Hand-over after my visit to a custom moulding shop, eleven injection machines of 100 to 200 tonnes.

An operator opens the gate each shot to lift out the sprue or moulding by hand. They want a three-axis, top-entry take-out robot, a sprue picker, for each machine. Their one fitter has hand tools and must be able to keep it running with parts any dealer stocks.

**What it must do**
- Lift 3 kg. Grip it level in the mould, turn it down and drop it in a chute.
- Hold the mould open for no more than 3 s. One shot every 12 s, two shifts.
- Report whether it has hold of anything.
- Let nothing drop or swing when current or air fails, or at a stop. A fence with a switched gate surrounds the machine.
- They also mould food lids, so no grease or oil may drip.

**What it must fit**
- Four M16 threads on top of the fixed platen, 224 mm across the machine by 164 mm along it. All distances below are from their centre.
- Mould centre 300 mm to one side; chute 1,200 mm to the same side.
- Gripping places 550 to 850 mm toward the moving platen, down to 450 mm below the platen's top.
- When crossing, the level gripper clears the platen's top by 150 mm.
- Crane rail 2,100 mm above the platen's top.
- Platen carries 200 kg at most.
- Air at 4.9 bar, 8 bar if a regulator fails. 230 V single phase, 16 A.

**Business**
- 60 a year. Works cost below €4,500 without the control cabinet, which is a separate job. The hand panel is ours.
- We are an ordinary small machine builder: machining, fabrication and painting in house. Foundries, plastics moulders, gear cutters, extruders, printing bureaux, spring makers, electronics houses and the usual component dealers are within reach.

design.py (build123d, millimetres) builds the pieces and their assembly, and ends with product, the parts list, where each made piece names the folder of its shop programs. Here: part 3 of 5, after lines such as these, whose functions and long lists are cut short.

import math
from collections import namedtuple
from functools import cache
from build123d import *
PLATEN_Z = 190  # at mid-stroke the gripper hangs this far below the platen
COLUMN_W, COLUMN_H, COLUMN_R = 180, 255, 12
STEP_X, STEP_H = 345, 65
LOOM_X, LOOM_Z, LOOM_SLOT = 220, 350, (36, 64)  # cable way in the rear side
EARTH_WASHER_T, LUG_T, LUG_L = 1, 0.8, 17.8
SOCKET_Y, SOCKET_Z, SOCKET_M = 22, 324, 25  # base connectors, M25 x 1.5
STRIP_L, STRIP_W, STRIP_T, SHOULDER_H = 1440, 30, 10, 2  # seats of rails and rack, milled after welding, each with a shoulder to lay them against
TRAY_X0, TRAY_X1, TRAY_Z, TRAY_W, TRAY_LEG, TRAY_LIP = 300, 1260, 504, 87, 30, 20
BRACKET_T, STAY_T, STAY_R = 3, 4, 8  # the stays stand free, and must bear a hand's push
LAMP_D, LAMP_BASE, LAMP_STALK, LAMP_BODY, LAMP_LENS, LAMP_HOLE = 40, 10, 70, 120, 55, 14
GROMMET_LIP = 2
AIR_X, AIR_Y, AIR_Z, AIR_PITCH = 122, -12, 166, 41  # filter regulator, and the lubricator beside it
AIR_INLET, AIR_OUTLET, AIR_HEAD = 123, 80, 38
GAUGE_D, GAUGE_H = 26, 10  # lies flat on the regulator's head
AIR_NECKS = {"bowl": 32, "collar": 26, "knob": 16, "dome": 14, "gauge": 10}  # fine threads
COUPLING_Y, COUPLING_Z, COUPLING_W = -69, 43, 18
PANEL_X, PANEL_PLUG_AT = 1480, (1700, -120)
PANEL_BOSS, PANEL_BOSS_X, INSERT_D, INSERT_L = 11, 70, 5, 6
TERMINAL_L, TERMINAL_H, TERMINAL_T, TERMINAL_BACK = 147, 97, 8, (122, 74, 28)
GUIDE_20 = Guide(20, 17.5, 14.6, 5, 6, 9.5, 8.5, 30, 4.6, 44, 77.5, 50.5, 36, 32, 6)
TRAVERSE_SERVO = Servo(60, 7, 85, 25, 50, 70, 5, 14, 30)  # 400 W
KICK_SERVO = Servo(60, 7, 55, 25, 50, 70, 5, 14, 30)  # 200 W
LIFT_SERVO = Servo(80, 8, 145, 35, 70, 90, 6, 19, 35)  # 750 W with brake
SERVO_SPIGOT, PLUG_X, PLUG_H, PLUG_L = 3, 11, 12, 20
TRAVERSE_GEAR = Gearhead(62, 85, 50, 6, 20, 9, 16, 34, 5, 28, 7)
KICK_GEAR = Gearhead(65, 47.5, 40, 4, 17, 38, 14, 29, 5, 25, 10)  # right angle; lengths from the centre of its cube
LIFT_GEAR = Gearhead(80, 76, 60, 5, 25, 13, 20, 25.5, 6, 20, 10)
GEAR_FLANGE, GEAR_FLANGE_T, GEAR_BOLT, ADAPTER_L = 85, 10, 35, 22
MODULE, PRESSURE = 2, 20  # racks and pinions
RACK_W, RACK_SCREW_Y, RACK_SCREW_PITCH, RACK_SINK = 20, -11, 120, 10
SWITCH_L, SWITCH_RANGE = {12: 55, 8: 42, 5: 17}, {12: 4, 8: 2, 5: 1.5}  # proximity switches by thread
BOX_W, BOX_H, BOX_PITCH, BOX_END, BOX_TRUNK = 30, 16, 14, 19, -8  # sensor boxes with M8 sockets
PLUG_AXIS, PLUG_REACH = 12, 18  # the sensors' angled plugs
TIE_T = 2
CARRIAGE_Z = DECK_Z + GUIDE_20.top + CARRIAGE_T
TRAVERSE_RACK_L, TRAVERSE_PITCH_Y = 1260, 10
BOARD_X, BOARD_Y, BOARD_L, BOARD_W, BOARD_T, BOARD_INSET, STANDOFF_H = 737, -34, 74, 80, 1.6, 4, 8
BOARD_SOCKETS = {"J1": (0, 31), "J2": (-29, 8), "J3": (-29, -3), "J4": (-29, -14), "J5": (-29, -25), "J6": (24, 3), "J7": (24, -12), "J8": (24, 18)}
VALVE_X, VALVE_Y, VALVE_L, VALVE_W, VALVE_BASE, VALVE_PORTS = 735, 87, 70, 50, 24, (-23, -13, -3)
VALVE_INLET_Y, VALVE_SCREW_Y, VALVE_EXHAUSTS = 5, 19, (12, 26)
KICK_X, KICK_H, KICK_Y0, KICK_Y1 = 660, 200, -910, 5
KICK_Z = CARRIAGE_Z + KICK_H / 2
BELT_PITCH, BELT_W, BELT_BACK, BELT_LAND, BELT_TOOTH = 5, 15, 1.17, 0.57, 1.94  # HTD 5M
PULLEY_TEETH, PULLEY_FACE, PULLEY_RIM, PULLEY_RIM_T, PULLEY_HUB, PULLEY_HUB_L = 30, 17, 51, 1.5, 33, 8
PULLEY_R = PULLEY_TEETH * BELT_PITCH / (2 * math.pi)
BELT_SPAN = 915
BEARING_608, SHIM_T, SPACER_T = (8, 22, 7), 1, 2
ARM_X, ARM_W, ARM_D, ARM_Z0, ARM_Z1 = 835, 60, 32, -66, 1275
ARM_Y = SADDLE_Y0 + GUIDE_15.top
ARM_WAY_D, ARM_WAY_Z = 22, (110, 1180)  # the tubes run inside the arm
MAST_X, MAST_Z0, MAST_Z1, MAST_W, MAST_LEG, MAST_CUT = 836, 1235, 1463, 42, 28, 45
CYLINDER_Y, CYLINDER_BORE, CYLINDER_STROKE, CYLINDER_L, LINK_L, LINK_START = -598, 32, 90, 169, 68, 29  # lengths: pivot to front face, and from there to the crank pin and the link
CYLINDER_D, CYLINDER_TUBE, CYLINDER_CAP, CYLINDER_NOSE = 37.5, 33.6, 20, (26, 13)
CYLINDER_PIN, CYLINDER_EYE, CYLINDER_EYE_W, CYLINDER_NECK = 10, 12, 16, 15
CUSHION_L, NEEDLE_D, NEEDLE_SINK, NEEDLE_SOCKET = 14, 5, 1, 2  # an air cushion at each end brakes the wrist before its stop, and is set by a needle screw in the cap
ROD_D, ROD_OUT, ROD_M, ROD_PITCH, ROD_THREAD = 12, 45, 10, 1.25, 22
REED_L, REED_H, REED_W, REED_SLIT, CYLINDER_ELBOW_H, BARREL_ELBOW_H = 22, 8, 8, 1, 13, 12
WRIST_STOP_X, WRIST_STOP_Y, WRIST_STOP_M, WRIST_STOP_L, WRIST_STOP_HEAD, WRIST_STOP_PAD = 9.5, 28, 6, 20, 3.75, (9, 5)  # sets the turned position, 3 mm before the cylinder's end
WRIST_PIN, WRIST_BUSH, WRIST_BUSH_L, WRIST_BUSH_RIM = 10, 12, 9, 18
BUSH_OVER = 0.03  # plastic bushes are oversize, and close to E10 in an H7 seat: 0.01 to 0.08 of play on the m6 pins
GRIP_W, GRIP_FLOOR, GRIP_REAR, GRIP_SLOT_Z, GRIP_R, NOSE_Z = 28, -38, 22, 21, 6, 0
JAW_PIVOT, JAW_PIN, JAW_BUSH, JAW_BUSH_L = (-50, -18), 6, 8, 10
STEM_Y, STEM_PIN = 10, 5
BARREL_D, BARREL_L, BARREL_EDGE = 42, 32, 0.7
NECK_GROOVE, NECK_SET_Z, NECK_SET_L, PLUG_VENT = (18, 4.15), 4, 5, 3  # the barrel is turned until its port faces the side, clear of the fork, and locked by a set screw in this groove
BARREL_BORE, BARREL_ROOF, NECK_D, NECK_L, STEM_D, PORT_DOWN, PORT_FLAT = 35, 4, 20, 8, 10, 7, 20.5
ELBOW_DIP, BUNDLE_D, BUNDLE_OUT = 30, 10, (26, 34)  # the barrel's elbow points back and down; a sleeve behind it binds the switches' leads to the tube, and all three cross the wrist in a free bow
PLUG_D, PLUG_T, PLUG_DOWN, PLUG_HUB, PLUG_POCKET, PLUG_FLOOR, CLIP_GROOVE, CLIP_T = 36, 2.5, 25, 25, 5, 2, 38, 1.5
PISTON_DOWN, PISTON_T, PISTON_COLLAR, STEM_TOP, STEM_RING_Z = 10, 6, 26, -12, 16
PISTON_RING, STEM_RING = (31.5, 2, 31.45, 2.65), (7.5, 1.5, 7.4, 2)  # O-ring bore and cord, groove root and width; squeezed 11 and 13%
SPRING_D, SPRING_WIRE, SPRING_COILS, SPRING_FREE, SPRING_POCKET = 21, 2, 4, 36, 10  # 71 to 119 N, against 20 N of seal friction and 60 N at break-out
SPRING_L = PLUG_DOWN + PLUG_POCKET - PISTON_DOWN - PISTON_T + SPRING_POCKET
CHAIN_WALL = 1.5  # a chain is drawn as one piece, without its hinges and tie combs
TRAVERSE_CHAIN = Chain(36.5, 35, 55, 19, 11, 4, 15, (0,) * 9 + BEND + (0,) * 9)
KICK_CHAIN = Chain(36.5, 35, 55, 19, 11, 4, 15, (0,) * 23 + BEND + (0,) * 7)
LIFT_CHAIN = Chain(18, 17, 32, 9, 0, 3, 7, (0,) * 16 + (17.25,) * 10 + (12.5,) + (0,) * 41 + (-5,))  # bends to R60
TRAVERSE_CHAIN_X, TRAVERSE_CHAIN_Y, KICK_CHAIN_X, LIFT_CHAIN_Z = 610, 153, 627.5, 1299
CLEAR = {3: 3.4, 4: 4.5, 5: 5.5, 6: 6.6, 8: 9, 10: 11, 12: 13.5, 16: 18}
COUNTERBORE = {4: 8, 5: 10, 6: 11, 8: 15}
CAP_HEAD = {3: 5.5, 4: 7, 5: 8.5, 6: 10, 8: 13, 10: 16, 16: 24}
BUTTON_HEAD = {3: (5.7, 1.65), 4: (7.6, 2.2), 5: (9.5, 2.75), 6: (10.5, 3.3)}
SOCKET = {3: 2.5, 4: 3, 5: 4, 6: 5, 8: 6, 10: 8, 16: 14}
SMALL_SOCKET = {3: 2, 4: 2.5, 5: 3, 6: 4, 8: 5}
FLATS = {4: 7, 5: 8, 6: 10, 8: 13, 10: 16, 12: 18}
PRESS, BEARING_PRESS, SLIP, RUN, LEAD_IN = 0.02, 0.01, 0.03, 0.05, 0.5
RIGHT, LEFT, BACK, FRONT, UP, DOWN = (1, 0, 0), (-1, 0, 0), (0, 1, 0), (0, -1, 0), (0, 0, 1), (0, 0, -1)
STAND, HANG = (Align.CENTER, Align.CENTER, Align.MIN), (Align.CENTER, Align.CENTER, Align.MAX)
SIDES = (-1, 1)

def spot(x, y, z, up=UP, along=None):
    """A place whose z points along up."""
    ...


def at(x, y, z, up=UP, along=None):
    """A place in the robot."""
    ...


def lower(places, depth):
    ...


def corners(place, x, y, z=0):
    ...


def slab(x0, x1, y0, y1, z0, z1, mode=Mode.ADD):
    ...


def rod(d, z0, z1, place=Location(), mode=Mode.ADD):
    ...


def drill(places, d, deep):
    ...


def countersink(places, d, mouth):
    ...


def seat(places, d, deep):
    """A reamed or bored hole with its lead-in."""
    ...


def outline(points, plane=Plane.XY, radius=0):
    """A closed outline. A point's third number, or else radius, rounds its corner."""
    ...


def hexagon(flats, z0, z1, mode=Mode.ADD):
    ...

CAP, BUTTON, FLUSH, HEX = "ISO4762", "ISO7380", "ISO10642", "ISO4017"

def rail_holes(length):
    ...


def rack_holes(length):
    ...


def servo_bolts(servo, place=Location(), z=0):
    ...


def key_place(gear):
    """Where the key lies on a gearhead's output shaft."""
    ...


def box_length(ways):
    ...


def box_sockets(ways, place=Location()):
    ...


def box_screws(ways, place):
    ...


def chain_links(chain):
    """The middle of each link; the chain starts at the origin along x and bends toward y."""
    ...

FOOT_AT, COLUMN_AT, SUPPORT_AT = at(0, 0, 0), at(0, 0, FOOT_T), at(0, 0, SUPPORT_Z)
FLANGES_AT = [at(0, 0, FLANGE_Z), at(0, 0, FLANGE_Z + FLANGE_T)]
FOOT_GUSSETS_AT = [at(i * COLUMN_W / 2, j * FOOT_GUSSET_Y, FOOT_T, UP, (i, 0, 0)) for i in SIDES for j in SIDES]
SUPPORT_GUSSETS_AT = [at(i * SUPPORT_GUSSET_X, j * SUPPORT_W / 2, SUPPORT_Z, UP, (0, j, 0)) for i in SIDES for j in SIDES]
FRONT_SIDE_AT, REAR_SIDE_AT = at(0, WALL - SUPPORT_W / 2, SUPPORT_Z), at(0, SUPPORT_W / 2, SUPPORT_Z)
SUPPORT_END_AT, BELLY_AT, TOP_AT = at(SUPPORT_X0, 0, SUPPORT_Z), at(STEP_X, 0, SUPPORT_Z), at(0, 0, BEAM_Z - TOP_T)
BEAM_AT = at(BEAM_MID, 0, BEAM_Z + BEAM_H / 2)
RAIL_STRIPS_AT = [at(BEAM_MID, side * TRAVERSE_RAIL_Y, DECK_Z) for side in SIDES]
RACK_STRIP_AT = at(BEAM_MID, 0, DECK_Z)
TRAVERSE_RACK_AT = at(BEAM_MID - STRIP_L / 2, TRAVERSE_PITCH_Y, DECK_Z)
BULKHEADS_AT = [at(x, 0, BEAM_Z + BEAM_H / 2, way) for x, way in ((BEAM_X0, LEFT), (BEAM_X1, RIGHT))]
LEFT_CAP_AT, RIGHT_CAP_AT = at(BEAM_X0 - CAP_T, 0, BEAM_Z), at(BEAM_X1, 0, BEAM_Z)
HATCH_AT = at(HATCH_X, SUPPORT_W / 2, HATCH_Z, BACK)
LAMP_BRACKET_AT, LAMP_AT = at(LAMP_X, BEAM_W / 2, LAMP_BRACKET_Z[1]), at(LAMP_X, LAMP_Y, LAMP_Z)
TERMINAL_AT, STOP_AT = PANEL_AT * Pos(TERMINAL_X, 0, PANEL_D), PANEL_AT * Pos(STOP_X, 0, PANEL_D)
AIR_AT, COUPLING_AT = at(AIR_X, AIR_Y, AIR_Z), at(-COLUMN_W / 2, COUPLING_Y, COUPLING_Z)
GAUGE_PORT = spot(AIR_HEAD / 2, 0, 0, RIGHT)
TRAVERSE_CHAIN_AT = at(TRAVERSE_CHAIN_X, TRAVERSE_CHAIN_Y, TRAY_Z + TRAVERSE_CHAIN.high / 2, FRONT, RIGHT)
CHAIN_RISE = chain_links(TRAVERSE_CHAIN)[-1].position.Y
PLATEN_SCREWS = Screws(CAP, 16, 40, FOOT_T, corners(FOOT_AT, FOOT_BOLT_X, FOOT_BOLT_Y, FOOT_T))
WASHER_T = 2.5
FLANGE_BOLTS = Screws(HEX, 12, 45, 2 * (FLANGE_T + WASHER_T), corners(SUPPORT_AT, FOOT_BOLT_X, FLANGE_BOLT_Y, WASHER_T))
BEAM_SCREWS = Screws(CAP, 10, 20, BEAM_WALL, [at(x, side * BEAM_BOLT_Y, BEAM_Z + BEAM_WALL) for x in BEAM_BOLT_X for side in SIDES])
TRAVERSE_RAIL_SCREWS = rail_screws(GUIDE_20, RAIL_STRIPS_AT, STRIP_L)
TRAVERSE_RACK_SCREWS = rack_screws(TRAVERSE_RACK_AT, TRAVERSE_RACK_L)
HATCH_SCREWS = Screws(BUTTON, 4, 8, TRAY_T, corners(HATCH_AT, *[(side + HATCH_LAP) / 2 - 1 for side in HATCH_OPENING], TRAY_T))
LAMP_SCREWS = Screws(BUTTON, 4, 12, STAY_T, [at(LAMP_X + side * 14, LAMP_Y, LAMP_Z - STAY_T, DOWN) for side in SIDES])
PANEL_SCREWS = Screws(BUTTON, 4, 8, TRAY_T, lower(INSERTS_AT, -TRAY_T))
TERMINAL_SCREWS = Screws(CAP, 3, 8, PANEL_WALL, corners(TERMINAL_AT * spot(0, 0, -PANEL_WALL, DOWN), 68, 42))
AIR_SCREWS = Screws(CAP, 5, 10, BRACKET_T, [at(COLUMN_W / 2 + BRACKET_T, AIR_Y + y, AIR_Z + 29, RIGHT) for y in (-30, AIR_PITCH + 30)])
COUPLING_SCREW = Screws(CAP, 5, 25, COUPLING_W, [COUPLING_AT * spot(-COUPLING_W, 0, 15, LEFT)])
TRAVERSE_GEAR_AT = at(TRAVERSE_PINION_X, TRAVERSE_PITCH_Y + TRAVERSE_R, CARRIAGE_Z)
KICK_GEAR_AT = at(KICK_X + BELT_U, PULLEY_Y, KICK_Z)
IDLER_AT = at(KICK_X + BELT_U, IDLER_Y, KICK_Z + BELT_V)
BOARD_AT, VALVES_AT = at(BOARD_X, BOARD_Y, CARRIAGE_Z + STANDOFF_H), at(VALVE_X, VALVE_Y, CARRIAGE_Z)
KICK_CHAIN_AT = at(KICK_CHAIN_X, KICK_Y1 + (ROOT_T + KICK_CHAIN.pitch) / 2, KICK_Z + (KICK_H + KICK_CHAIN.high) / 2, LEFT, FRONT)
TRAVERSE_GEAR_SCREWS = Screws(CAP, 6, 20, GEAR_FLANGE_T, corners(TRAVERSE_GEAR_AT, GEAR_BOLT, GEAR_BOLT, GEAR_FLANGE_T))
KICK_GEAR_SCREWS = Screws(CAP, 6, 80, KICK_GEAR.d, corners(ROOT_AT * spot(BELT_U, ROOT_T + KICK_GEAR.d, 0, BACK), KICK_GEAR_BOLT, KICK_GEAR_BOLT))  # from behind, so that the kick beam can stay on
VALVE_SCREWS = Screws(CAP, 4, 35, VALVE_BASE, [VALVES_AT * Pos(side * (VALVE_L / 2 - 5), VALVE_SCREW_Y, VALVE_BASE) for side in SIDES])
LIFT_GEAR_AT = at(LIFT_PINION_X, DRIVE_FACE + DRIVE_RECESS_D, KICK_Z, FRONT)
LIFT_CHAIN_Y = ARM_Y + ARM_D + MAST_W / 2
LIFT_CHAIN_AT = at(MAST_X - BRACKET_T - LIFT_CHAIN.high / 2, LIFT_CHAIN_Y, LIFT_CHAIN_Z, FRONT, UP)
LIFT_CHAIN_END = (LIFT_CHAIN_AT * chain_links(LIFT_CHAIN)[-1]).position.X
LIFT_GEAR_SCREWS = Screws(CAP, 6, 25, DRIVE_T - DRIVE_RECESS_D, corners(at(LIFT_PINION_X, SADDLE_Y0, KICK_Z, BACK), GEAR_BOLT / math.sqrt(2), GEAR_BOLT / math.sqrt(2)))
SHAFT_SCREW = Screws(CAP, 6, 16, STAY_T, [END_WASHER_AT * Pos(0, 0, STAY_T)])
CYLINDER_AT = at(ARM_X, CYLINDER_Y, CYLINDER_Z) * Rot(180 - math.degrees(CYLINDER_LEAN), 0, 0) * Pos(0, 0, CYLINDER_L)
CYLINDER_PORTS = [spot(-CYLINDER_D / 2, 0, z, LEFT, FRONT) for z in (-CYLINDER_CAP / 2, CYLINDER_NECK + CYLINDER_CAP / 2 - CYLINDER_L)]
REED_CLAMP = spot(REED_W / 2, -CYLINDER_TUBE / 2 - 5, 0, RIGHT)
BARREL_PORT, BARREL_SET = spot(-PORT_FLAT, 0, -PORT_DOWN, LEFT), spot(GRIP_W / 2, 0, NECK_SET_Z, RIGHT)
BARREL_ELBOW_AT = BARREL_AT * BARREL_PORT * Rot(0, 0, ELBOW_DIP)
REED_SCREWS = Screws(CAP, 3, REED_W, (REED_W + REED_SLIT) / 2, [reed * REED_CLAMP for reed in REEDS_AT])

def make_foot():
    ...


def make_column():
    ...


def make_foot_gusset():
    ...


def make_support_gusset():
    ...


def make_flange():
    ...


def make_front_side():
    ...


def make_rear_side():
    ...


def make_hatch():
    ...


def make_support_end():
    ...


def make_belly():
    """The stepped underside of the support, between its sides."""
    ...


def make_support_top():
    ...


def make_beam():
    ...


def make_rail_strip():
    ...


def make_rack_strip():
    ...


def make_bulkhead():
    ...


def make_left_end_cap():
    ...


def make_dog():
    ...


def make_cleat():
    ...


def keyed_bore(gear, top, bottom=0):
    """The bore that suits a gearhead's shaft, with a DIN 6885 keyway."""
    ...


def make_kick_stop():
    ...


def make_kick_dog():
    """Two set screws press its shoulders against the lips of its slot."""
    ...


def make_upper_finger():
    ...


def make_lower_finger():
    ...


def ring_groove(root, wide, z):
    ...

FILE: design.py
def make_barrel():
    clip = PLUG_DOWN + PLUG_T
    with BuildPart() as barrel:
        rod(BARREL_D, -BARREL_L, 0)
        rod(NECK_D - 2 * RUN, 0, NECK_L)
        chamfer(barrel.edges().group_by(Axis.Z)[0] + barrel.edges().group_by(Axis.Z)[-1], BARREL_EDGE)
        ring_groove(*NECK_GROOVE, NECK_SET_Z)
        rod(STEM_D, -BARREL_ROOF, NECK_L, mode=Mode.SUBTRACT)
        rod(BARREL_BORE, -BARREL_L, -BARREL_ROOF, mode=Mode.SUBTRACT)
        seat([spot(0, 0, -BARREL_L, DOWN)], PLUG_D, BARREL_L - PLUG_DOWN)
        countersink([spot(0, 0, -PLUG_DOWN, DOWN)], BARREL_BORE, BARREL_BORE + 2 * LEAD_IN)  # the O-rings go in over these
        countersink([spot(0, 0, -BARREL_ROOF, DOWN)], STEM_D, STEM_D + 2 * LEAD_IN)
        rod(CLIP_GROOVE, -clip - CLIP_T - 0.1, -clip, mode=Mode.SUBTRACT)  # DIN 472
        slab(-BARREL_D, -PORT_FLAT, -BARREL_D, BARREL_D, -2 * PORT_DOWN, 0, Mode.SUBTRACT)
        drill([BARREL_PORT], 5, PORT_FLAT - STEM_D)
    return barrel.part


def make_piston():
    top, floor = STEM_TOP - GRIP_FLOOR + PISTON_DOWN, -PISTON_T
    with BuildPart() as piston:
        rod(BARREL_BORE - 2 * RUN, floor, 0)
        rod(PISTON_COLLAR, 0, PISTON_DOWN - BARREL_ROOF)  # meets the barrel's roof when the jaws are open
        rod(STEM_D - RUN, 0, top)
        chamfer(piston.edges().group_by(Axis.Z)[-1], LEAD_IN)
        ring_groove(*PISTON_RING[2:], floor / 2)
        ring_groove(*STEM_RING[2:], STEM_RING_Z)
        drill([spot(0, 0, floor, DOWN)], SPRING_D + 1, SPRING_POCKET)
        drill([spot(STEM_D, 0, JAW_PIVOT[1] - GRIP_FLOOR + PISTON_DOWN, RIGHT)], STEM_PIN - PRESS, 2 * STEM_D)
    return piston.part


def make_barrel_plug():
    """A cup that seats the spring."""
    floor = -PLUG_POCKET - PLUG_FLOOR
    with BuildPart() as plug:
        rod(PLUG_D - 2 * RUN, -PLUG_T, 0)
        rod(PLUG_HUB, floor, 0)
        chamfer(plug.edges().group_by(Axis.Z)[0], LEAD_IN)
        drill([Location()], SPRING_D + 1, PLUG_POCKET)
        drill([Location()], PLUG_VENT, -floor)
    return plug.part


def make_return_spring():
    with BuildPart() as spring:  # the coils are drawn as the tube that they fill
        rod(SPRING_D, 0, SPRING_L)
        rod(SPRING_D - 2 * SPRING_WIRE, 0, SPRING_L, mode=Mode.SUBTRACT)
    return spring.part


# ---------------------------------------------------------------- Standard parts

@cache
def make_screw(kind, m, length):
    with BuildPart() as screw:
        rod(m, -length, 0)
        chamfer(screw.edges().group_by(Axis.Z)[0], 0.1 * m if m < 6 else 0.6)
        if kind == CAP:
            rod(CAP_HEAD[m], 0, m)
            chamfer(screw.edges().group_by(Axis.Z)[-1], 0.08 * m)
            hexagon(SOCKET[m], 0.45 * m, m, Mode.SUBTRACT)
        elif kind == BUTTON:
            d, high = BUTTON_HEAD[m]
            with BuildSketch(Plane.XZ):
                with BuildLine():
                    Polyline((0.4 * m, high), (0, high), (0, 0), (d / 2, 0), (d / 2, 0.15 * high))
                    RadiusArc((d / 2, 0.15 * high), (0.4 * m, high), -0.6 * d)
                make_face()
            revolve(axis=Axis.Z)
            hexagon(SMALL_SOCKET[m], 0.3 * high, high, Mode.SUBTRACT)
        elif kind == FLUSH:
            Cone(m / 2, 1.12 * m, 0.62 * m, align=HANG)
            hexagon(SMALL_SOCKET[m], -0.4 * m, 0, Mode.SUBTRACT)
        else:
            hexagon(FLATS[m], 0, 0.625 * m)
    return screw.part


@cache
def make_set_screw(m, length):
    with BuildPart() as screw:
        rod(m, -length, 0)
        chamfer(screw.edges().group_by(Axis.Z)[0], 0.12 * m)
        hexagon(m / 2, -0.5 * m, 0, Mode.SUBTRACT)
    return screw.part


@cache
def make_nut(m, high):
    with BuildPart() as nut:
        hexagon(FLATS[m], 0, high)
        rod(m, 0, high, mode=Mode.SUBTRACT)
    return nut.part


@cache
def make_lock_nut(m, high, collar):
    with BuildPart() as nut:
        hexagon(FLATS[m], 0, high)
        rod(FLATS[m] - 1, high, high + collar)
        rod(m, 0, high + collar, mode=Mode.SUBTRACT)
    return nut.part


@cache
def make_ring(bore, d, high):
    """A washer, shim, bush or bearing ring."""
    with BuildPart() as ring:
        rod(d, 0, high)
        rod(bore, 0, high, mode=Mode.SUBTRACT)
    return ring.part


@cache
def make_insert():
    with BuildPart() as insert:
        rod(INSERT_D, -INSERT_L, 0)
        rod(PANEL_SCREWS.m, -INSERT_L, 0, mode=Mode.SUBTRACT)
    return insert.part


@cache
def make_dowel(d, length):
    with BuildPart() as dowel:
        rod(d, 0, length)
        chamfer(dowel.edges().filter_by(GeomType.CIRCLE), 0.6)
    return dowel.part


def make_key(gear):
    with BuildPart() as key:
        with BuildSketch():
            SlotOverall(gear.key_l, gear.key)
        extrude(amount=gear.key)
    return key.part


def make_o_ring(bore, cord, *groove):
    with BuildPart() as ring:
        Torus((bore + cord) / 2, cord / 2)
    return ring.part


def make_circlip(groove, t, wide, lug):
    r = groove / 2
    with BuildPart() as clip:
        with BuildSketch():
            Circle(r)
            with Locations((0, -0.2 * wide)):
                Circle(r - 0.8 * wide, mode=Mode.SUBTRACT)
            with Locations(*[(side * lug, lug / 2 + lug ** 2 / (2 * r) + 0.3 - r) for side in SIDES]):
                Circle(lug / 2)
                Circle(1, mode=Mode.SUBTRACT)
            Rectangle(1.2 * lug, groove, align=(Align.CENTER, Align.MAX), mode=Mode.SUBTRACT)
        extrude(amount=t)
    return clip.part


def make_flanged_bush():
    with BuildPart() as bush:
        rod(WRIST_BUSH + BUSH_OVER, 1 - WRIST_BUSH_L, 0)
        rod(WRIST_BUSH_RIM, 0, 1)
        rod(WRIST_PIN + RUN, -WRIST_BUSH_L, 1, mode=Mode.SUBTRACT)
    return bush.part


@cache
def make_slot_nut():
    half = [(3.9, 1.2), (3.9, 0), (6.75, 0), (6.75, -4), (4.35, -6.4)]
    with BuildPart() as nut:
        extrude(outline(half + [(-y, z) for y, z in half[::-1]], Plane.YZ.offset(-8)), 22)
        drill([spot(0, 0, 2)], 6, 10)
    return nut.part


@cache
def make_grommet(wide, long, wall):
    """Lines a round or oval hole, whose outer face is z = 0."""
    with BuildPart() as grommet:
        for more, z0, z1, mode in ((0, -wall, 0, Mode.ADD), (1, 0, GROMMET_LIP, Mode.ADD), (1, -wall - GROMMET_LIP, -wall, Mode.ADD), (-1, -wall - GROMMET_LIP, GROMMET_LIP, Mode.SUBTRACT)):
            with BuildSketch(Plane.XY.offset(z0)):
                if long > wide:
                    SlotCenterToCenter(long - wide, wide + 2 * more * GROMMET_LIP)
                else:
                    Circle(wide / 2 + more * GROMMET_LIP)
            extrude(amount=z1 - z0, mode=mode)
    return grommet.part


def make_gland():
    """M16 x 1.5; the panel's outer face is z = 0."""
    with BuildPart() as gland:
        rod(16, -7, 0)
        rod(18, 0, 23)
        fillet(gland.edges().group_by(Axis.Z)[-1], 3)
        hexagon(19, 0, 5.5)
        hexagon(19, 6.5, 15)
        rod(10, -7, 23, mode=Mode.SUBTRACT)
    return gland.part


def make_gland_nut():
    with BuildPart() as nut:
        hexagon(22, 0, 5)
        rod(16, 0, 5, mode=Mode.SUBTRACT)
    return nut.part


@cache
def make_earth_lug():
    """A crimped ring for M5; the wire leaves along x."""
    with BuildPart() as lug:
        rod(9.5, 0, LUG_T)
        slab(0, 9, -1.7, 1.7, 0, LUG_T)
        rod(4.9, 7.3, LUG_L, spot(0, 0, 2, RIGHT))
        rod(5.3, 0, LUG_T, mode=Mode.SUBTRACT)
    return lug.part


@cache
def make_standoff():
    with BuildPart() as standoff:
        hexagon(5.5, 0, STANDOFF_H)
        rod(3, -6, 0)
        drill([spot(0, 0, STANDOFF_H)], 3, 6)
    return standoff.part


@cache
def make_buffer_stud(buffer):
    with BuildPart() as stud:
        rod(buffer.d - 2, 0, 2)
        rod(buffer.m, -buffer.stud, 0)
    return stud.part


@cache
def make_buffer(buffer):
    with BuildPart() as rubber:
        Cone(buffer.d / 2, 0.42 * buffer.d, buffer.high, align=STAND)
        fillet(rubber.edges().group_by(Axis.Z)[-1], 0.06 * buffer.d)
        rod(buffer.d - 2, 0, 2, mode=Mode.SUBTRACT)
    return rubber.part


@cache
def make_switch(m):
    """An inductive switch; its sensing face is the origin."""
    with BuildPart() as switch:
        rod(m, 0, 0.9 * SWITCH_L[m])
        rod(0.7 * m, 0, SWITCH_L[m])
    return switch.part


def make_sensor_box(ways):
    """Gathers M8 sockets into one trunk cable, which leaves along x."""
    length = box_length(ways)
    with BuildPart() as box:
        with BuildSketch():
            RectangleRounded(length, BOX_W, 3)
        extrude(amount=BOX_H)
        chamfer(box.edges().group_by(Axis.Z)[-1], 1)
        rod(8, 0, 6, spot(length / 2, BOX_TRUNK, BOX_H / 2, RIGHT))
        drill(box_sockets(ways), 8, 7)
        box_screws(ways, Location()).holes(Location())
    return box.part


@cache
def make_sensor_plug():
    """Its lead leaves along x."""
    with BuildPart() as plug:
        rod(10, 0, PLUG_AXIS + 5)
        fillet(plug.edges().group_by(Axis.Z)[-1], 2)
        rod(8, -6, 0)
        rod(7, 0, PLUG_REACH, spot(0, 0, PLUG_AXIS, RIGHT))
    return plug.part


@cache
def make_tie_mount():
    with BuildPart() as mount:
        slab(-9, 9, -5, 5, 0, 7)
        slab(-4.5, 4.5, -5, 5, TIE_T, 7, Mode.SUBTRACT)
        slab(-9, 9, -2.7, 2.7, 3.5, 5.5, Mode.SUBTRACT)  # the tie goes through here
        rod(CLEAR[4], 0, TIE_T, mode=Mode.SUBTRACT)
    return mount.part


def make_stop_pad():
    d, high = WRIST_STOP_PAD
    with BuildPart() as pad:
        rod(d, WRIST_STOP_HEAD, WRIST_STOP_HEAD + high)
        fillet(pad.edges().group_by(Axis.Z)[-1], 1)
    return pad.part


@cache
def make_elbow(thread, thread_l, flats, high, branch=0):
    """A push-in elbow for 4 mm tube, which leaves along x. A branch, at its own height, leaves the other way."""
    outlets = [spot(0, 0, high, RIGHT)] + ([spot(0, 0, branch, LEFT)] if branch else [])
    with BuildPart() as elbow:
        rod(thread, -thread_l, 0)
        hexagon(flats, 0, high - 8)
        rod(10.5, high - 8, max(high, branch) + 5.5)
        for outlet in outlets:
            rod(10, 0, 16.5, outlet)
            rod(8, 0, 18.5, outlet)
        rod(2.5, -thread_l, high + 1.5, mode=Mode.SUBTRACT)
        for outlet in outlets:
            rod(2.4, 0, 4, outlet, Mode.SUBTRACT)
            rod(4.2, 3.5, 18.5, outlet, Mode.SUBTRACT)
    return elbow.part


# ---------------------------------------------------------------- Guides, racks, belt and chains

def rail_outline(guide, play):
    w, n, h = guide.size / 2 + play, guide.waist / 2 + play, guide.high
    half = [(w, -play), (w, 0.45 * h), (n, 0.58 * h), (n, 0.68 * h), (w, 0.8 * h), (w, 0.95 * h + play), (w - 0.05 * h, h + play)]
    return outline(half + [(-y, z) for y, z in half[::-1]], Plane.YZ)


@cache
def make_rail(guide, length):
    with BuildPart() as rail:
        extrude(rail_outline(guide, 0), length / 2, both=True)
        holes = [spot(x, 0, guide.high) for x in rail_holes(length)]
        drill(holes, guide.hole, guide.high)
        drill(holes, guide.head, guide.sink)
    return rail.part


@cache
def make_block(guide):
    with BuildPart() as block:
        slab(-guide.body / 2, guide.body / 2, -guide.wide / 2, guide.wide / 2, guide.gap, guide.top)
        chamfer(block.edges().filter_by(Axis.X).group_by(Axis.Z)[-1], 0.5)
        slab(-guide.long / 2, guide.long / 2, 0.5 - guide.wide / 2, guide.wide / 2 - 0.5, guide.gap, guide.top - 1.2)  # end caps with wipers
        extrude(rail_outline(guide, 0.15), guide.long, both=True, mode=Mode.SUBTRACT)
        drill(corners(Location(), guide.bx / 2, guide.by / 2, guide.top), guide.m, guide.deep)
    return block.part


def make_rack(length):
    """Its pitch line is the x axis and its teeth point along y."""
    pitch, slope, root = math.pi * MODULE, math.tan(math.radians(PRESSURE)), -1.25 * MODULE
    teeth = [((k + 0.5) * pitch + side * (pitch / 4 - y * slope), y) for k in range(int(length / pitch)) for side, y in ((-1, root), (-1, MODULE), (1, MODULE), (1, root))]
    with BuildPart() as rack:
        extrude(outline([(0, MODULE - RACK_W), (length, MODULE - RACK_W), (length, root), *teeth[::-1], (0, root)]), RACK_W)
        holes = [spot(x, RACK_SCREW_Y, RACK_W) for x in rack_holes(length)]
        drill(holes, CLEAR[5], RACK_W)
        drill(holes, COUNTERBORE[5], RACK_SINK)
    return rack.part


def belt_point(s, h):
    """The point s along the loop, from where it leaves the drive pulley, and h outside the pitch line."""
    lap = BELT_SPAN + math.pi * PULLEY_R
    way, s = (1, s) if s < lap else (-1, s - lap)
    turn = max(s - BELT_SPAN, 0) / PULLEY_R
    x, y = min(s, BELT_SPAN) + (PULLEY_R + h) * math.sin(turn), (PULLEY_R + h) * math.cos(turn)
    return (x, y) if way > 0 else (BELT_SPAN - x, -y)


def make_belt():
    """Both ends butt in the clamp."""
    tooth = ((-1.6, 0), (-0.8, BELT_TOOTH), (0.8, BELT_TOOTH), (1.6, 0))
    teeth = [belt_point((k + 0.5) * BELT_PITCH + s, -BELT_LAND - deep) for k in range(2 * BELT_SPAN // BELT_PITCH + PULLEY_TEETH) for s, deep in tooth]
    with BuildPart() as belt:
        with BuildSketch(Plane.XY.offset(-BELT_W / 2)):
            with Locations((BELT_SPAN / 2, 0)):
                SlotCenterToCenter(BELT_SPAN, 2 * (PULLEY_R + BELT_BACK))
            Polygon(*teeth, align=None, mode=Mode.SUBTRACT)
        extrude(amount=BELT_W)
    return belt.part


def make_pulley():
    r, z0, length = PULLEY_R - BELT_LAND, PULLEY_HUB_L + PULLEY_RIM_T, PULLEY_HUB_L + 2 * PULLEY_RIM_T + PULLEY_FACE
    with BuildPart() as pulley:
        with BuildSketch(Plane.XY.offset(z0)):
            Circle(r)
            with PolarLocations(r, PULLEY_TEETH):
                Polygon((0.3, 1.75), (-2.16, 1), (-2.16, -1), (0.3, -1.75), align=None, mode=Mode.SUBTRACT)
        extrude(amount=PULLEY_FACE)
        rod(PULLEY_HUB, 0, PULLEY_HUB_L)
        rod(PULLEY_RIM, PULLEY_HUB_L, z0)
        rod(PULLEY_RIM, length - PULLEY_RIM_T, length)
        keyed_bore(KICK_GEAR, length)
        drill([spot(PULLEY_HUB / 2, 0, PULLEY_HUB_L / 2, RIGHT), spot(0, PULLEY_HUB / 2, PULLEY_HUB_L / 2, BACK)], 5, PULLEY_HUB / 2 - 5)
    return pulley.part


def make_chain(chain, sides):
    """Two rows of side plates, joined by two cross bars a link. Each end link has a floor with a slot for its screws."""
    links, t, half = chain_links(chain), CHAIN_WALL, chain.wide / 2
    x, y, notch = chain.pitch / 2, chain.high / 2, 0.14 * chain.high
    if chain.dot:
        rows = [[link * Pos(a, side * b) for link in links for a, b in ((notch - x, y), (x - notch, y), (x, 0.55 * y))] + [links[0] * Pos(-x, side * 0.55 * y)] for side in SIDES]
        rows = [row[-1:] + row[:-1] for row in rows]
    else:
        rows = [[links[0] * Pos(-x, side * y), *[link * Pos(x - side * y * math.tan(math.radians(turn / 2)), side * y) for link, turn in zip(links, chain.turns) if turn], links[-1] * Pos(x, side * y)] for side in SIDES]
    rim = Wire.make_polygon([place.position for place in rows[0] + rows[1][::-1]])
    dots = [link * Pos(x, 0) * Wire.make_circle(chain.dot / 2) for link in links[:-1] if chain.dot]
    bar_y, floor = y - t / 2 - 0.02, chain.bar / 2
    bars = [link * Pos(0, side * bar_y) * Wire.make_rect(chain.bar, t) for link in links[1:-1] for side in SIDES]
    bars += [link * Pos(way * (CLEAR[chain.m] + floor) / 2, side * bar_y) * Wire.make_rect(floor, t) for link, side in zip((links[0], links[-1]), sides) for way in SIDES]
    faces = [Pos(0, 0, side * z) * face for face, z in ((Face(rim, dots), half), (Face(rim, dots + bars), half - t)) for side in SIDES]
    faces += [Face.extrude(Pos(0, 0, z) * edge, (0, 0, t)) for wire in (rim, *dots) for edge in wire.edges() for z in (-half, half - t)]
    faces += [Face.extrude(Pos(0, 0, t - half) * edge, (0, 0, chain.wide - 2 * t)) for wire in bars for edge in wire.edges()]
    return Solid(Shell(faces))


# ---------------------------------------------------------------- Servo motors and gearheads: the shaft points to -z

def servo_outline(servo, z):
    """Square, with a channel down each corner for the flange screws."""
    channel = servo.frame - servo.circle / math.sqrt(2) + CAP_HEAD[servo.m] + 2
    with BuildSketch(Plane.XY.offset(z)) as sketch:
        Rectangle(servo.frame, servo.frame)
        with GridLocations(servo.frame, servo.frame, 2, 2):
            RectangleRounded(channel, channel, 5, mode=Mode.SUBTRACT)
    return sketch.sketch


def make_servo_case(servo):
    with BuildPart() as case:
        with BuildSketch():
            RectangleRounded(servo.frame, servo.frame, 4)
        extrude(amount=servo.flange)
        extrude(servo_outline(servo, servo.flange), servo.long - servo.flange)
        for z in (servo.flange + 8, 0.7 * servo.long):  # seams between end shield, stator and rear housing
            for way in (RIGHT, LEFT, BACK, FRONT):
                with Locations(spot(way[0] * servo.frame / 2, way[1] * servo.frame / 2, z, way)):
                    Box(servo.frame, 0.8, 1, mode=Mode.SUBTRACT)
        rod(servo.spigot, -SERVO_SPIGOT, 0)
        rod(servo.shaft + 0.1, -SERVO_SPIGOT, servo.long, mode=Mode.SUBTRACT)
        rod(servo.frame / 2 + 1, 14.5, servo.long - 9.5, mode=Mode.SUBTRACT)
        drill(servo_bolts(servo, z=servo.flange), CLEAR[servo.m], servo.flange)
    return case.part


def make_servo_cap(servo):
    """The encoder's cover, with the plugs for power and encoder."""
    with BuildPart() as cap:
        extrude(servo_outline(servo, servo.long), servo.cap)
        chamfer(cap.edges().group_by(Axis.Z)[-1], 2)
        for side in SIDES:
            slab(side * PLUG_X - 7, side * PLUG_X + 7, servo.frame / 2, servo.frame / 2 + PLUG_H, servo.long, servo.long + PLUG_L)
        rod(0.7 * servo.frame, servo.long, servo.long + servo.cap - 4, mode=Mode.SUBTRACT)
    return cap.part


def make_servo_rotor(servo):
    with BuildPart() as rotor:
        rod(servo.shaft, -servo.shaft_l, servo.long + 6)
        rod(servo.frame / 2, 15, servo.long - 10)
        rod(0.6 * servo.frame, servo.long + 6, servo.long + 8)  # encoder disc
        slab(0, servo.shaft / 2 + 2, -2.5, 2.5, 2 - servo.shaft_l, -8)  # key
    return rotor.part


def make_gear_input(gear, servo, sun):
    """The hub that takes the motor's shaft, with the sun wheel."""
    floor = gear.long - servo.shaft_l
    with BuildPart() as hub:
        rod(2 * servo.shaft, floor - 5, gear.long - 5)
        if sun:
            rod(12, floor - 5 - sun, floor)
        rod(servo.shaft, floor, gear.long, mode=Mode.SUBTRACT)
        slab(0, servo.shaft / 2 + 2.3, -2.5, 2.5, floor, gear.long, Mode.SUBTRACT)
    return hub.part


def output_shaft(gear, inner_end):
    rod(gear.shaft, -gear.collar_l - gear.shaft_l, -gear.collar_l)
    rod(gear.collar, -gear.collar_l, inner_end)
    with BuildSketch(Plane(key_place(gear))) as keyway:
        SlotOverall(gear.key_l, gear.key)
    extrude(keyway.sketch, gear.key, mode=Mode.SUBTRACT)


def make_gear_output(gear, servo):
    """The planet carrier with the output shaft."""
    top = gear.long - servo.shaft_l - 5.3
    with BuildPart() as output:
        output_shaft(gear, 10)
        rod(0.7 * gear.d, 10, top)
        rod(13, top - 16, top, mode=Mode.SUBTRACT)
        drill([spot(0, 0, -gear.collar_l - gear.shaft_l, DOWN)], SHAFT_SCREW.m, 16)
    return output.part


def motor_adapter(gear, servo, place, length):
    with BuildSketch(Plane(place * Pos(0, 0, gear.long))) as square:
        RectangleRounded(servo.frame, servo.frame, 4)
    extrude(square.sketch, -length)
    rod(servo.spigot + SLIP, gear.long - SERVO_SPIGOT - 1, gear.long, place, Mode.SUBTRACT)
    drill(servo_bolts(servo, place, gear.long), servo.m, 12)


def planetary_housing(gear, servo):
    rod(gear.d, 0, gear.long - ADAPTER_L)
    rod(gear.spigot, -gear.spigot_l, 0)
    motor_adapter(gear, servo, Location(), ADAPTER_L)
    rod(gear.collar + 0.1, -gear.spigot_l, 10, mode=Mode.SUBTRACT)
    rod(0.7 * gear.d + 1, 9.9, gear.long, mode=Mode.SUBTRACT)


def make_traverse_gearhead():
    with BuildPart() as housing:
        with BuildSketch():
            RectangleRounded(GEAR_FLANGE, GEAR_FLANGE, 5)
        extrude(amount=GEAR_FLANGE_T)
        planetary_housing(TRAVERSE_GEAR, TRAVERSE_SERVO)
        TRAVERSE_GEAR_SCREWS.holes(TRAVERSE_GEAR_AT)
    return housing.part


def make_lift_gearhead():
    with BuildPart() as housing:
        planetary_housing(LIFT_GEAR, LIFT_SERVO)
        LIFT_GEAR_SCREWS.threads(LIFT_GEAR_AT, 14)
    return housing.part


def make_kick_gearbox():
    gear, inlet = KICK_GEAR, spot(0, 0, 0, RIGHT, DOWN)
    with BuildPart() as housing:
        Box(gear.d, gear.d, gear.d)
        chamfer(housing.edges(), 1)
        rod(gear.spigot, -gear.d / 2 - gear.spigot_l, 0)
        motor_adapter(gear, KICK_SERVO, inlet, gear.long - gear.d / 2)
        rod(gear.collar + 0.1, -gear.collar_l, 0, mode=Mode.SUBTRACT)
        rod(42, -24.1, 18, mode=Mode.SUBTRACT)
        rod(2 * KICK_SERVO.shaft + 1, 0, gear.long, inlet, Mode.SUBTRACT)
        KICK_GEAR_SCREWS.holes(KICK_GEAR_AT)
    return housing.part


def make_kick_gear_output():
    with BuildPart() as output:
        output_shaft(KICK_GEAR, -24)
        rod(40, -24, -KICK_SERVO.shaft - 0.5)  # crown wheel
        rod(24, -24, 17)
    return output.part


# ---------------------------------------------------------------- Air

def make_cylinder():
    end, pivot = CYLINDER_NECK - CYLINDER_L, spot(0, 0, -CYLINDER_L, RIGHT)
    needles = [Rot(0, 0, -90) * port for port in CYLINDER_PORTS]
    with BuildPart() as cylinder:
        rod(CYLINDER_D, -CYLINDER_CAP, 0)
        rod(CYLINDER_D, end, end + CYLINDER_CAP)
        chamfer(cylinder.edges().filter_by(GeomType.CIRCLE), 0.5)
        rod(CYLINDER_TUBE, end, 0)
        rod(CYLINDER_NOSE[0], 0, CYLINDER_NOSE[1])
        slab(-CYLINDER_EYE_W / 2, CYLINDER_EYE_W / 2, -CYLINDER_EYE, CYLINDER_EYE, -CYLINDER_L, end)
        rod(2 * CYLINDER_EYE, -CYLINDER_EYE_W / 2, CYLINDER_EYE_W / 2, pivot)
        rod(CYLINDER_PIN + RUN, -CYLINDER_EYE_W, CYLINDER_EYE_W, pivot, Mode.SUBTRACT)
        rod(CYLINDER_BORE, end + CYLINDER_CAP, -CYLINDER_CAP, mode=Mode.SUBTRACT)
        rod(ROD_D + 0.1, -CYLINDER_CAP, CYLINDER_NOSE[1], mode=Mode.SUBTRACT)
        drill(CYLINDER_PORTS, 9.73, 8)  # G1/8
        drill(needles, NEEDLE_D, NEEDLE_SINK)
        with BuildSketch(*[Plane(needle) for needle in needles]):
            RegularPolygon(NEEDLE_SOCKET / 2, 6, major_radius=False)
        extrude(amount=-NEEDLE_SINK - NEEDLE_SOCKET, mode=Mode.SUBTRACT)
        for z0, z1 in ((-CYLINDER_CAP, -CYLINDER_CAP / 2), (end + CYLINDER_CAP / 2, end + CYLINDER_CAP)):
            rod(2.5, z0, z1, Pos(6.5 - CYLINDER_D / 2, 0, 0), Mode.SUBTRACT)
    return cylinder.part


def make_cylinder_rod():
    low = CYLINDER_NECK - CYLINDER_L + CYLINDER_CAP
    with BuildPart() as piston_rod:
        rod(CYLINDER_BORE - 0.1, low, -CYLINDER_CAP - CYLINDER_STROKE)
        rod(ROD_D, low, ROD_OUT - ROD_THREAD)
        rod(ROD_M, low, ROD_OUT)
        chamfer(piston_rod.edges().group_by(Axis.Z)[-1], 0.7)
    return piston_rod.part


@cache
def make_reed_switch():
    """On its band, which a screw draws shut round the cylinder's tube; the lead leaves along z."""
    r, half = CYLINDER_TUBE / 2, REED_W / 2
    with BuildPart() as switch:
        rod(CYLINDER_TUBE + 1.6, -half, half)
        slab(r, r + REED_H, -half, half, half - REED_L / 2, half + REED_L / 2)
        slab(-half, half, -r - 9, 0, -half, half)
        rod(CYLINDER_TUBE, -half, half, mode=Mode.SUBTRACT)
        slab(-REED_SLIT / 2, REED_SLIT / 2, -CYLINDER_TUBE, 0, -half, half, Mode.SUBTRACT)
        drill([REED_CLAMP], CLEAR[REED_SCREWS.m], half)
        drill([REED_CLAMP], REED_SCREWS.m, REED_W)
    return switch.part


def make_air_unit():
    """The heads of filter regulator and lubricator on their bracket, with shut-off sleeve and fittings."""
    wall, line = COLUMN_W / 2 - AIR_X, spot(0, 0, 0, BACK)
    with BuildPart() as unit:
        with Locations((0, 0, 0), (0, AIR_PITCH, 0)):
            Box(AIR_HEAD, AIR_HEAD, 32)
        fillet(unit.edges().filter_by(Axis.Z), 5)
        slab(wall, 12, AIR_PITCH / 2 - 6, AIR_PITCH / 2 + 6, -12, 14)
        slab(wall, wall + BRACKET_T, -38, AIR_PITCH + 38, 10, 38)
        rod(12, -AIR_INLET, AIR_OUTLET, line)
        rod(20, -62, -34, line)
        rod(16, -AIR_INLET, 22 - AIR_INLET, line)
        rod(6, -AIR_INLET, AIR_OUTLET, line, Mode.SUBTRACT)
        drill([spot(0, y, -16, DOWN) for y in (0, AIR_PITCH)], AIR_NECKS["bowl"], 8)
        drill([spot(0, 0, 16)], AIR_NECKS["collar"], 8)
        drill([spot(0, AIR_PITCH, 16)], AIR_NECKS["dome"], 8)
        drill([GAUGE_PORT], AIR_NECKS["gauge"], 9)
        AIR_SCREWS.holes(AIR_AT)
    return unit.part


def make_air_bowl():
    with BuildPart() as bowl:
        rod(36, -120, -16)
        fillet(bowl.edges().group_by(Axis.Z)[0], 12)
        rod(10, -126, -119)  # drain
        rod(AIR_NECKS["bowl"], -16, -10)
        rod(28, -108, -10, mode=Mode.SUBTRACT)
        for turn in (-35, 55):  # sight windows in the guard
            with BuildSketch(Plane.YZ.rotated((0, 0, turn)).offset(16.5)):
                with Locations((0, -48), (0, -88)):
                    SlotOverall(30, 7, rotation=90)
            extrude(amount=3, mode=Mode.SUBTRACT)
    return bowl.part


def make_air_collar():
    with BuildPart() as collar:
        rod(28, 16, 31)
        rod(36, 16, 26)
        rod(AIR_NECKS["collar"], 10, 16)
        drill([spot(0, 0, 31)], AIR_NECKS["knob"], 12)
    return collar.part


def make_air_knob():
    with BuildPart() as knob:
        rod(31, 31, 66)
        fillet(knob.edges().group_by(Axis.Z)[-1], 5)
        rod(AIR_NECKS["knob"], 21, 31)
        with Locations((0, 0, 48)):
            with PolarLocations(16.5, 12):
                Cylinder(2, 22, mode=Mode.SUBTRACT)
    return knob.part


def make_drip_dome():
    with BuildPart() as dome:
        rod(15, 16, 45)
        fillet(dome.edges().group_by(Axis.Z)[-1], 4)
        rod(24, 16, 24)
        rod(AIR_NECKS["dome"], 10, 16)
    return dome.part


def make_gauge():
    with BuildPart() as gauge:
        rod(AIR_NECKS["gauge"], -7, 0)
        rod(GAUGE_D, 0, GAUGE_H)
        chamfer(gauge.edges().group_by(Axis.Z)[-1], 1)
        rod(GAUGE_D - 5, GAUGE_H - 1.5, GAUGE_H, mode=Mode.SUBTRACT)
    return gauge.part


def make_air_coupling():
    """The shop's air line plugs on here, G1/4."""
    w, middle = COUPLING_W, -COUPLING_W / 2
    with BuildPart() as coupling:
        slab(-w, 0, -w / 2, w / 2, -8, 22)
        rod(14, 0, 24, spot(middle, 0, 0, FRONT))
        rod(11, 0, 30, spot(middle, 0, 0, LEFT))
        rod(6, -3.5, 24, spot(middle, 0, 0, FRONT), Mode.SUBTRACT)
        rod(5.5, 0, 30, spot(middle, 0, 0, LEFT), Mode.SUBTRACT)
        COUPLING_SCREW.holes(COUPLING_AT)
    return coupling.part


def make_valve_manifold():
    x, y, z = VALVE_L / 2, VALVE_W / 2, VALVE_BASE / 2
    with BuildPart() as manifold:
        slab(-x, x, -y, y, 0, VALVE_BASE)
        rod(14, 0, 12, spot(-x, VALVE_INLET_Y, z, LEFT))
        rod(6, -VALVE_L + 15, 12, spot(-x, VALVE_INLET_Y, z, LEFT), Mode.SUBTRACT)
        for port in VALVE_PORTS:
            rod(9, 0, 10, spot(port, -y, z, FRONT))
            rod(4.2, -y - VALVE_INLET_Y, 10, spot(port, -y, z, FRONT), Mode.SUBTRACT)
        for port in VALVE_EXHAUSTS:  # silencers, whose throttles set the wrist's speed each way
            rod(12, 0, 18, spot(port, -y, z, FRONT))
        VALVE_SCREWS.holes(VALVES_AT)
    return manifold.part

def make_valve():
    """A spool valve with a coil at each end, or the pressure switch in the same housing."""
    with BuildPart() as valve:
        slab(-7, 7, -VALVE_W / 2, VALVE_W / 2, 0, 18)
        for side in SIDES:
            slab(-7, 7, side * VALVE_W / 2, side * 6, 18, 28)
        chamfer(valve.edges().filter_by(Axis.Y), 1)
        rod(5, 18, 20)  # hand override
    return valve.part


# ---------------------------------------------------------------- Connectors, lamp and panel

def make_base_socket():
    with BuildPart() as socket:
        rod(SOCKET_M, -10, 0)
        hexagon(29, 0, 6)
        rod(24, 6, 38)
    return socket.part


def make_base_plug():
    with BuildPart() as plug:
        rod(22, 38, 62)
        rod(26, 38, 50)
    return plug.part


def make_base_boot():
    with BuildPart() as boot:
        rod(23, 62, 84)
        fillet(boot.edges().group_by(Axis.Z)[-1], 4)
    return boot.part


def make_lamp_body():
    with BuildPart() as body:
        rod(LAMP_D, LAMP_STALK, LAMP_STALK + LAMP_BODY)
        chamfer(body.edges().group_by(Axis.Z)[0], 8)
        for k in (1, 2):  # seams between its three sections
            with Locations((0, 0, LAMP_STALK + k * LAMP_BODY / 3)):
                Torus(LAMP_D / 2, 0.6, mode=Mode.SUBTRACT)
        rod(LAMP_D, 0, LAMP_BASE)
        rod(16, 0, LAMP_STALK)
        rod(LAMP_HOLE - 0.6, -2 * STAY_T, 0)
        rod(10, -2 * STAY_T, LAMP_STALK + 10, mode=Mode.SUBTRACT)
        rod(LAMP_D - 6, LAMP_STALK + 10, LAMP_STALK + LAMP_BODY, mode=Mode.SUBTRACT)
        LAMP_SCREWS.threads(LAMP_AT, LAMP_BASE)
    return body.part


def make_lamp_lens():
    z = LAMP_STALK + LAMP_BODY
    with BuildPart() as lens:
        rod(LAMP_D, z, z + LAMP_LENS)
        fillet(lens.edges().group_by(Axis.Z)[-1], 4)
        rod(LAMP_D - 4, z, z + LAMP_LENS - 4, mode=Mode.SUBTRACT)
    return lens.part


def make_terminal():
    with BuildPart() as terminal:
        with BuildSketch():
            RectangleRounded(TERMINAL_L, TERMINAL_H, 4)
        extrude(amount=TERMINAL_T)
        chamfer(terminal.edges().group_by(Axis.Z)[-1], 2)
        Box(*TERMINAL_BACK, align=HANG)
        with BuildSketch(Plane.XY.offset(TERMINAL_T)):  # shift, five function keys and enter
            with Locations((-60, -32)):
                Circle(6)
            with Locations(*[(-43 + 15.5 * k, -32) for k in range(5)]):
                RectangleRounded(12, 11, 2)
            with Locations((47, -32)):
                SlotOverall(25, 11)
        extrude(amount=1)
        drill([spot(39, y, TERMINAL_T) for y in (29, 35, 41)], 3.5, 1)  # lamps
        TERMINAL_SCREWS.threads(TERMINAL_AT, TERMINAL_T - 1)
    return terminal.part


def make_terminal_keypad():
    with BuildPart() as keypad:
        with BuildSketch(Plane.XY.offset(TERMINAL_T)):
            with Locations((0, 2)):
                Rectangle(TERMINAL_L - 6, 45)
            with Locations((-12, 2)):
                RectangleRounded(72, 38, 2, mode=Mode.SUBTRACT)
        extrude(amount=0.6)
        with BuildSketch(Plane.XY.offset(TERMINAL_T + 0.6)):  # escape and the four arrows
            with Locations((-60, -8)):
                Circle(6)
            with Locations((47, 2)):
                with PolarLocations(11, 4):
                    RegularPolygon(8, 3)
        extrude(amount=1)
    return keypad.part


def make_terminal_display():
    with BuildPart() as display:
        with BuildSketch(Plane.XY.offset(TERMINAL_T)):
            with Locations((-12, 2)):
                RectangleRounded(72, 38, 2)
        extrude(amount=0.5)
    return display.part


def make_stop_body():
    with BuildPart() as body:
        rod(29.5, 0, 11)
        rod(22, -13, 0)
    return body.part


def make_stop_head():
    with BuildPart() as head:
        rod(40, 20, 39)
        fillet(head.edges().group_by(Axis.Z)[-1], 9)
        rod(18, 11, 20)
    return head.part


def make_stop_contacts():
    with BuildPart() as contacts:
        slab(-14.75, 14.75, -14.75, 14.75, -19, -13)
        for side in SIDES:
            slab(side * 0.15, side * 9.85, -19, 19, -47, -19)
    return contacts.part


def make_enabling_switch():
    """On only while it is held half way in; the panel's outer face is z = 0."""
    with BuildPart() as switch:
        rod(20, 0, 14)
        fillet(switch.edges().group_by(Axis.Z)[-1], 4)
        rod(16, -10, 0)
        rod(14, -24, -10)
    return switch.part


def make_panel_plug():
    with BuildPart() as plug:
        rod(22, 0, 16)
        rod(18, -24, 0)
        rod(12, -40, -24)
    return plug.part


# ---------------------------------------------------------------- Cable ways

def point(x, y, z):
    return [x, y, z + PLATEN_Z]


def xyz(place):
    return [round(v, 3) for v in place.position]


def heading(place, way=UP):
    return [round(v, 4) for v in (place * Pos(way)).position - place.position]


def run(body, d, *bends, place=at(0, 0, 0)):
    """A cable's way from corner to corner, each rounded to a little over three diameters."""
    corner = [(place * Pos(bend)).position for bend in bends]
    ways = [(b - a).normalized() for a, b in zip(corner, corner[1:])]
    marks = [(corner[0], ways[0])]
    for at_corner, a, b in zip(corner[1:], ways, ways[1:]):
        lead = 3.3 * d * math.tan(math.radians(a.get_angle(b)) / 2)
        marks += [(at_corner - a * lead, a), (at_corner + b * lead, b)]
    marks.append((corner[-1], ways[-1]))
    return [[body, [round(v, 2) for v in where], [round(v, 4) for v in way]] for where, way in marks]


def lane(chain, place, across, inward, first, second):
    """A cable's way through a chain, from the body that holds its first link to the one that holds its last."""
    links = chain_links(chain)
    bent = [k for k, turn in enumerate(chain.turns) if turn > 0]
    marks = [(first, links[0]), (first, links[bent[0]])] + [(first, links[k]) for k in bent[2:-1:2]] + [(second, links[k]) for k in (bent[-1] + 1, -2, -1)]
    return [[body, xyz(place * link * Pos(0, inward, across)), heading(place * link, RIGHT)] for body, link in marks]


def backward(way):
    return [[body, where, [-v for v in along]] for body, where, along in way[::-1]]


def traverse_lane(d, across, layer, start):
    """From a base connector, out of the support and through the traverse chain; layer 1 lies on top in the tray."""
    x, y, z = LOOM_X - 6.5 * layer, TRAVERSE_CHAIN_Y + across, TRAY_Z + TRAVERSE_CHAIN.high / 2 + 6.5 * layer
    start = start or []
    return run("frame", d, *start, (x, y, z), (TRAVERSE_CHAIN_X - 20, y, z)) + lane(TRAVERSE_CHAIN, TRAVERSE_CHAIN_AT, -across, 6.5 * layer, "frame", "carriage")


def from_socket(d, across, layer, side, pin):
    x, z, y = LOOM_X - 6.5 * layer, LOOM_Z - across, side * SOCKET_Y + pin[0]
    return traverse_lane(d, across, layer, [(STEP_X - 10, y, SOCKET_Z + pin[1]), (STEP_X - 35, y, SOCKET_Z + pin[1]), (x, y, z), (x, TRAVERSE_CHAIN_Y + across, z)])


def off_traverse(d, across, layer, *bends):
    """On from the traverse chain's moving end; the first bend gives only its x."""
    y, z = TRAVERSE_CHAIN_Y + across, TRAY_Z + TRAVERSE_CHAIN.high / 2 + CHAIN_RISE - 6.5 * layer
    return run("carriage", d, (TRAVERSE_CHAIN_X - 2, y, z), (bends[0], y, z), *bends[1:])


def kick_lane(d, across, layer, *bends):
    """Through the kick chain and on over the kick carriage; the first bend gives only its y."""
    x, z = KICK_CHAIN_X + across, KICK_Z + (KICK_H + KICK_CHAIN.high) / 2 + CHAIN_RISE - 6.5 * layer
    return lane(KICK_CHAIN, KICK_CHAIN_AT, -across, 6.5 * layer, "carriage", "saddle") + run("saddle", d, (x, -545, z), (x, bends[0], z), *bends[1:])


def onto_kick(across, layer, y):
    x, z = KICK_CHAIN_X + across, KICK_Z + (KICK_H + KICK_CHAIN.high) / 2 + 6.5 * layer
    return [(x, y, z), (x, 30, z)]


def down_arm(d, k, *bends):
    """Through the vertical chain in lane k, down the inside of the arm and out at its foot."""
    across, (i, j) = 6 * k - 9, (k % 2 * 2 - 1, k // 2 * 2 - 1)
    x, y, inside = LIFT_CHAIN_AT.position.X, LIFT_CHAIN_Y + across, ARM_Y + 17 + 3 * j
    way = [(x, y, LIFT_CHAIN_Z - 4), (x, y, MAST_Z0 - 8), (ARM_X + 3 * i, y, ARM_WAY_Z[1] + 22), (ARM_X + 3 * i, y, ARM_WAY_Z[1] - 3 * j), (ARM_X + 3 * i, inside, ARM_WAY_Z[1] - 3 * j),
           (ARM_X + 3 * i, inside, ARM_WAY_Z[0] + 3 * j), (ARM_X + 3 * i, ARM_Y + 26 + 6 * d - 3 * j, ARM_WAY_Z[0] + 3 * j)]
    return backward(lane(LIFT_CHAIN, LIFT_CHAIN_AT, -across, 0, "arm", "saddle")) + run("arm", d, *way, *bends)


def to_lift_chain(k, x):
    y = LIFT_CHAIN_Y + 6 * k - 9
    return [-452 - 2 * k, (x, -452 - 2 * k, 850 - 6 * k), (LIFT_CHAIN_END - 40, y, 792), (LIFT_CHAIN_END, y, 792), (LIFT_CHAIN_END, y, 815)]


def socket_end(name, high):
    """The last two corners of a lead that is plugged into the junction board."""
    x, y = BOARD_X + BOARD_SOCKETS[name][0], BOARD_Y + BOARD_SOCKETS[name][1]
    return [(x, y, high), (x, y, CARRIAGE_Z + STANDOFF_H + BOARD_T)]


def plug_end(servo, place, side, lead):
    """The last two corners of a lead that is plugged into a servo motor."""
    return [corner_at(place, side * PLUG_X, (servo.frame + PLUG_H) / 2, z) for z in (servo.long - lead, servo.long)]


def valve_tube(k, across):
    x, z, y = VALVE_X + VALVE_PORTS[k], CARRIAGE_Z + VALVE_BASE / 2, VALVE_Y - VALVE_W / 2 - 10
    return run("carriage", 4, (x, y, z), (x, 14, z), (x, 14, 710 + 4 * k), (x, 52, 710 + 4 * k), (KICK_CHAIN_X + across, 52, 710 + 4 * k), *onto_kick(across, -1, 52))


def box_trunk(d, socket, across, high, x):
    """From the junction board to the kick chain."""
    top, end = socket_end(socket, high)
    return run("carriage", d, end, top, (x, 20, high), (x, 68, high), (KICK_CHAIN_X + across, 68, high), *onto_kick(across, 1, 68))


def corner_at(place, *offset):
    return tuple((place * Pos(offset)).position - Vector(0, 0, PLATEN_Z))


def trunk_end(ways, box, lead):
    """The last two corners of a sensor box's trunk cable."""
    return [corner_at(box, box_length(ways) / 2 + x, BOX_TRUNK, BOX_H / 2) for x in (6 + lead, 6)]


def sensor_end(plug, lead):
    """The last two corners of a lead that ends in an angled plug."""
    return [corner_at(plug, x, 0, PLUG_AXIS) for x in (PLUG_REACH + lead, PLUG_REACH)]


def switch_end(switch, m, lead):
    """The first two corners of a switch's lead."""
    return [corner_at(switch, 0, 0, z) for z in (SWITCH_L[m], SWITCH_L[m] + lead)]


def in_bundle(y, z, *before):
    """The corners of a way along the gripper's tube; the last lies at the sleeve's far end."""
    return [corner_at(BARREL_ELBOW_AT, x, y, BARREL_ELBOW_H + z) for x in (*before, BUNDLE_OUT[1])]


def cable(d, finish, *ways):
    return {"d": d, "finish": finish, "through": [mark for way in ways for mark in way]}


def elbow_end(body, port, high, lead):
    return [[body, xyz(port * Pos(x, 0, high)), heading(port, LEFT)] for x in (18.5 + lead, 12)]


if __name__ == "__main__":
    ELBOWS_AT = [CYLINDER_AT * port for port in CYLINDER_PORTS]
    BEARINGS_AT = [IDLER_AT * Pos(0, 0, z) for z in (-SHIM_T / 2 - BEARING_608[2], SHIM_T / 2)]
    PANEL_PLUG = spot(*PANEL_PLUG_AT, 11, FRONT)
    NUT_H = {5: 2.7, 6: 3, 8: 4, 10: 5, 12: 6}
    flange, foot_gusset, support_gusset, rail_strip, bulkhead, dog = make_flange(), make_foot_gusset(), make_support_gusset(), make_rail_strip(), make_bulkhead(), make_dog()
    cleat, kick_stop, kick_dog, upper_finger, lower_finger = make_cleat(), make_kick_stop(), make_kick_dog(), make_upper_finger(), make_lower_finger()
    air_bowl, valve, base_socket, base_plug, base_boot = make_air_bowl(), make_valve(), make_base_socket(), make_base_plug(), make_base_boot()
    assembly = Compound(children=[
        FOOT_AT * make_foot(),  # Foot-1
        COLUMN_AT * make_column(),  # Column-1
        *[place * foot_gusset for place in FOOT_GUSSETS_AT],  # Foot gusset
        *[place * flange for place in FLANGES_AT],  # Flange
        FRONT_SIDE_AT * make_front_side(),  # Front side-1
        REAR_SIDE_AT * make_rear_side(),  # Rear side-1
        SUPPORT_END_AT * make_support_end(),  # Support end-1
        BELLY_AT * make_belly(),  # Belly-1
        TOP_AT * make_support_top(),  # Support top-1
        *[place * support_gusset for place in SUPPORT_GUSSETS_AT],  # Support gusset
        HATCH_AT * make_hatch(),  # Hatch-1
        *[place * HATCH_SCREWS.screw for place in HATCH_SCREWS.seats],  # Hatch screw
        *[place * PLATEN_SCREWS.screw for place in PLATEN_SCREWS.seats],  # Platen screw
        *[place * FLANGE_BOLTS.screw for place in FLANGE_BOLTS.seats],  # Flange bolt
        *[place * make_ring(13, 24, WASHER_T) for place in lower(FLANGE_BOLTS.seats, WASHER_T) + lower(FLANGE_BOLTS.seats, FLANGE_BOLTS.grip)],  # Flange washer
        *[place * spot(0, 0, -FLANGE_BOLTS.grip, DOWN) * make_lock_nut(12, 10.8, 3.6) for place in FLANGE_BOLTS.seats],  # Flange nut
        BEAM_AT * make_beam(),  # Beam-1
        *[place * rail_strip for place in RAIL_STRIPS_AT],  # Rail strip
        RACK_STRIP_AT * make_rack_strip(),  # Rack strip-1
        *[place * bulkhead for place in BULKHEADS_AT],  # Bulkhead
        *[place * BEAM_SCREWS.screw for place in BEAM_SCREWS.seats],  # Beam screw
        *[place * make_rail(GUIDE_20, STRIP_L) for place in RAIL_STRIPS_AT],  # Traverse rail
        *[place * TRAVERSE_RAIL_SCREWS.screw for place in TRAVERSE_RAIL_SCREWS.seats],  # Traverse rail screw
        TRAVERSE_RACK_AT * make_rack(TRAVERSE_RACK_L),  # Traverse rack-1
        *[place * TRAVERSE_RACK_SCREWS.screw for place in TRAVERSE_RACK_SCREWS.seats],  # Traverse rack screw
        LEFT_CAP_AT * make_left_end_cap(),  # Left end cap-1
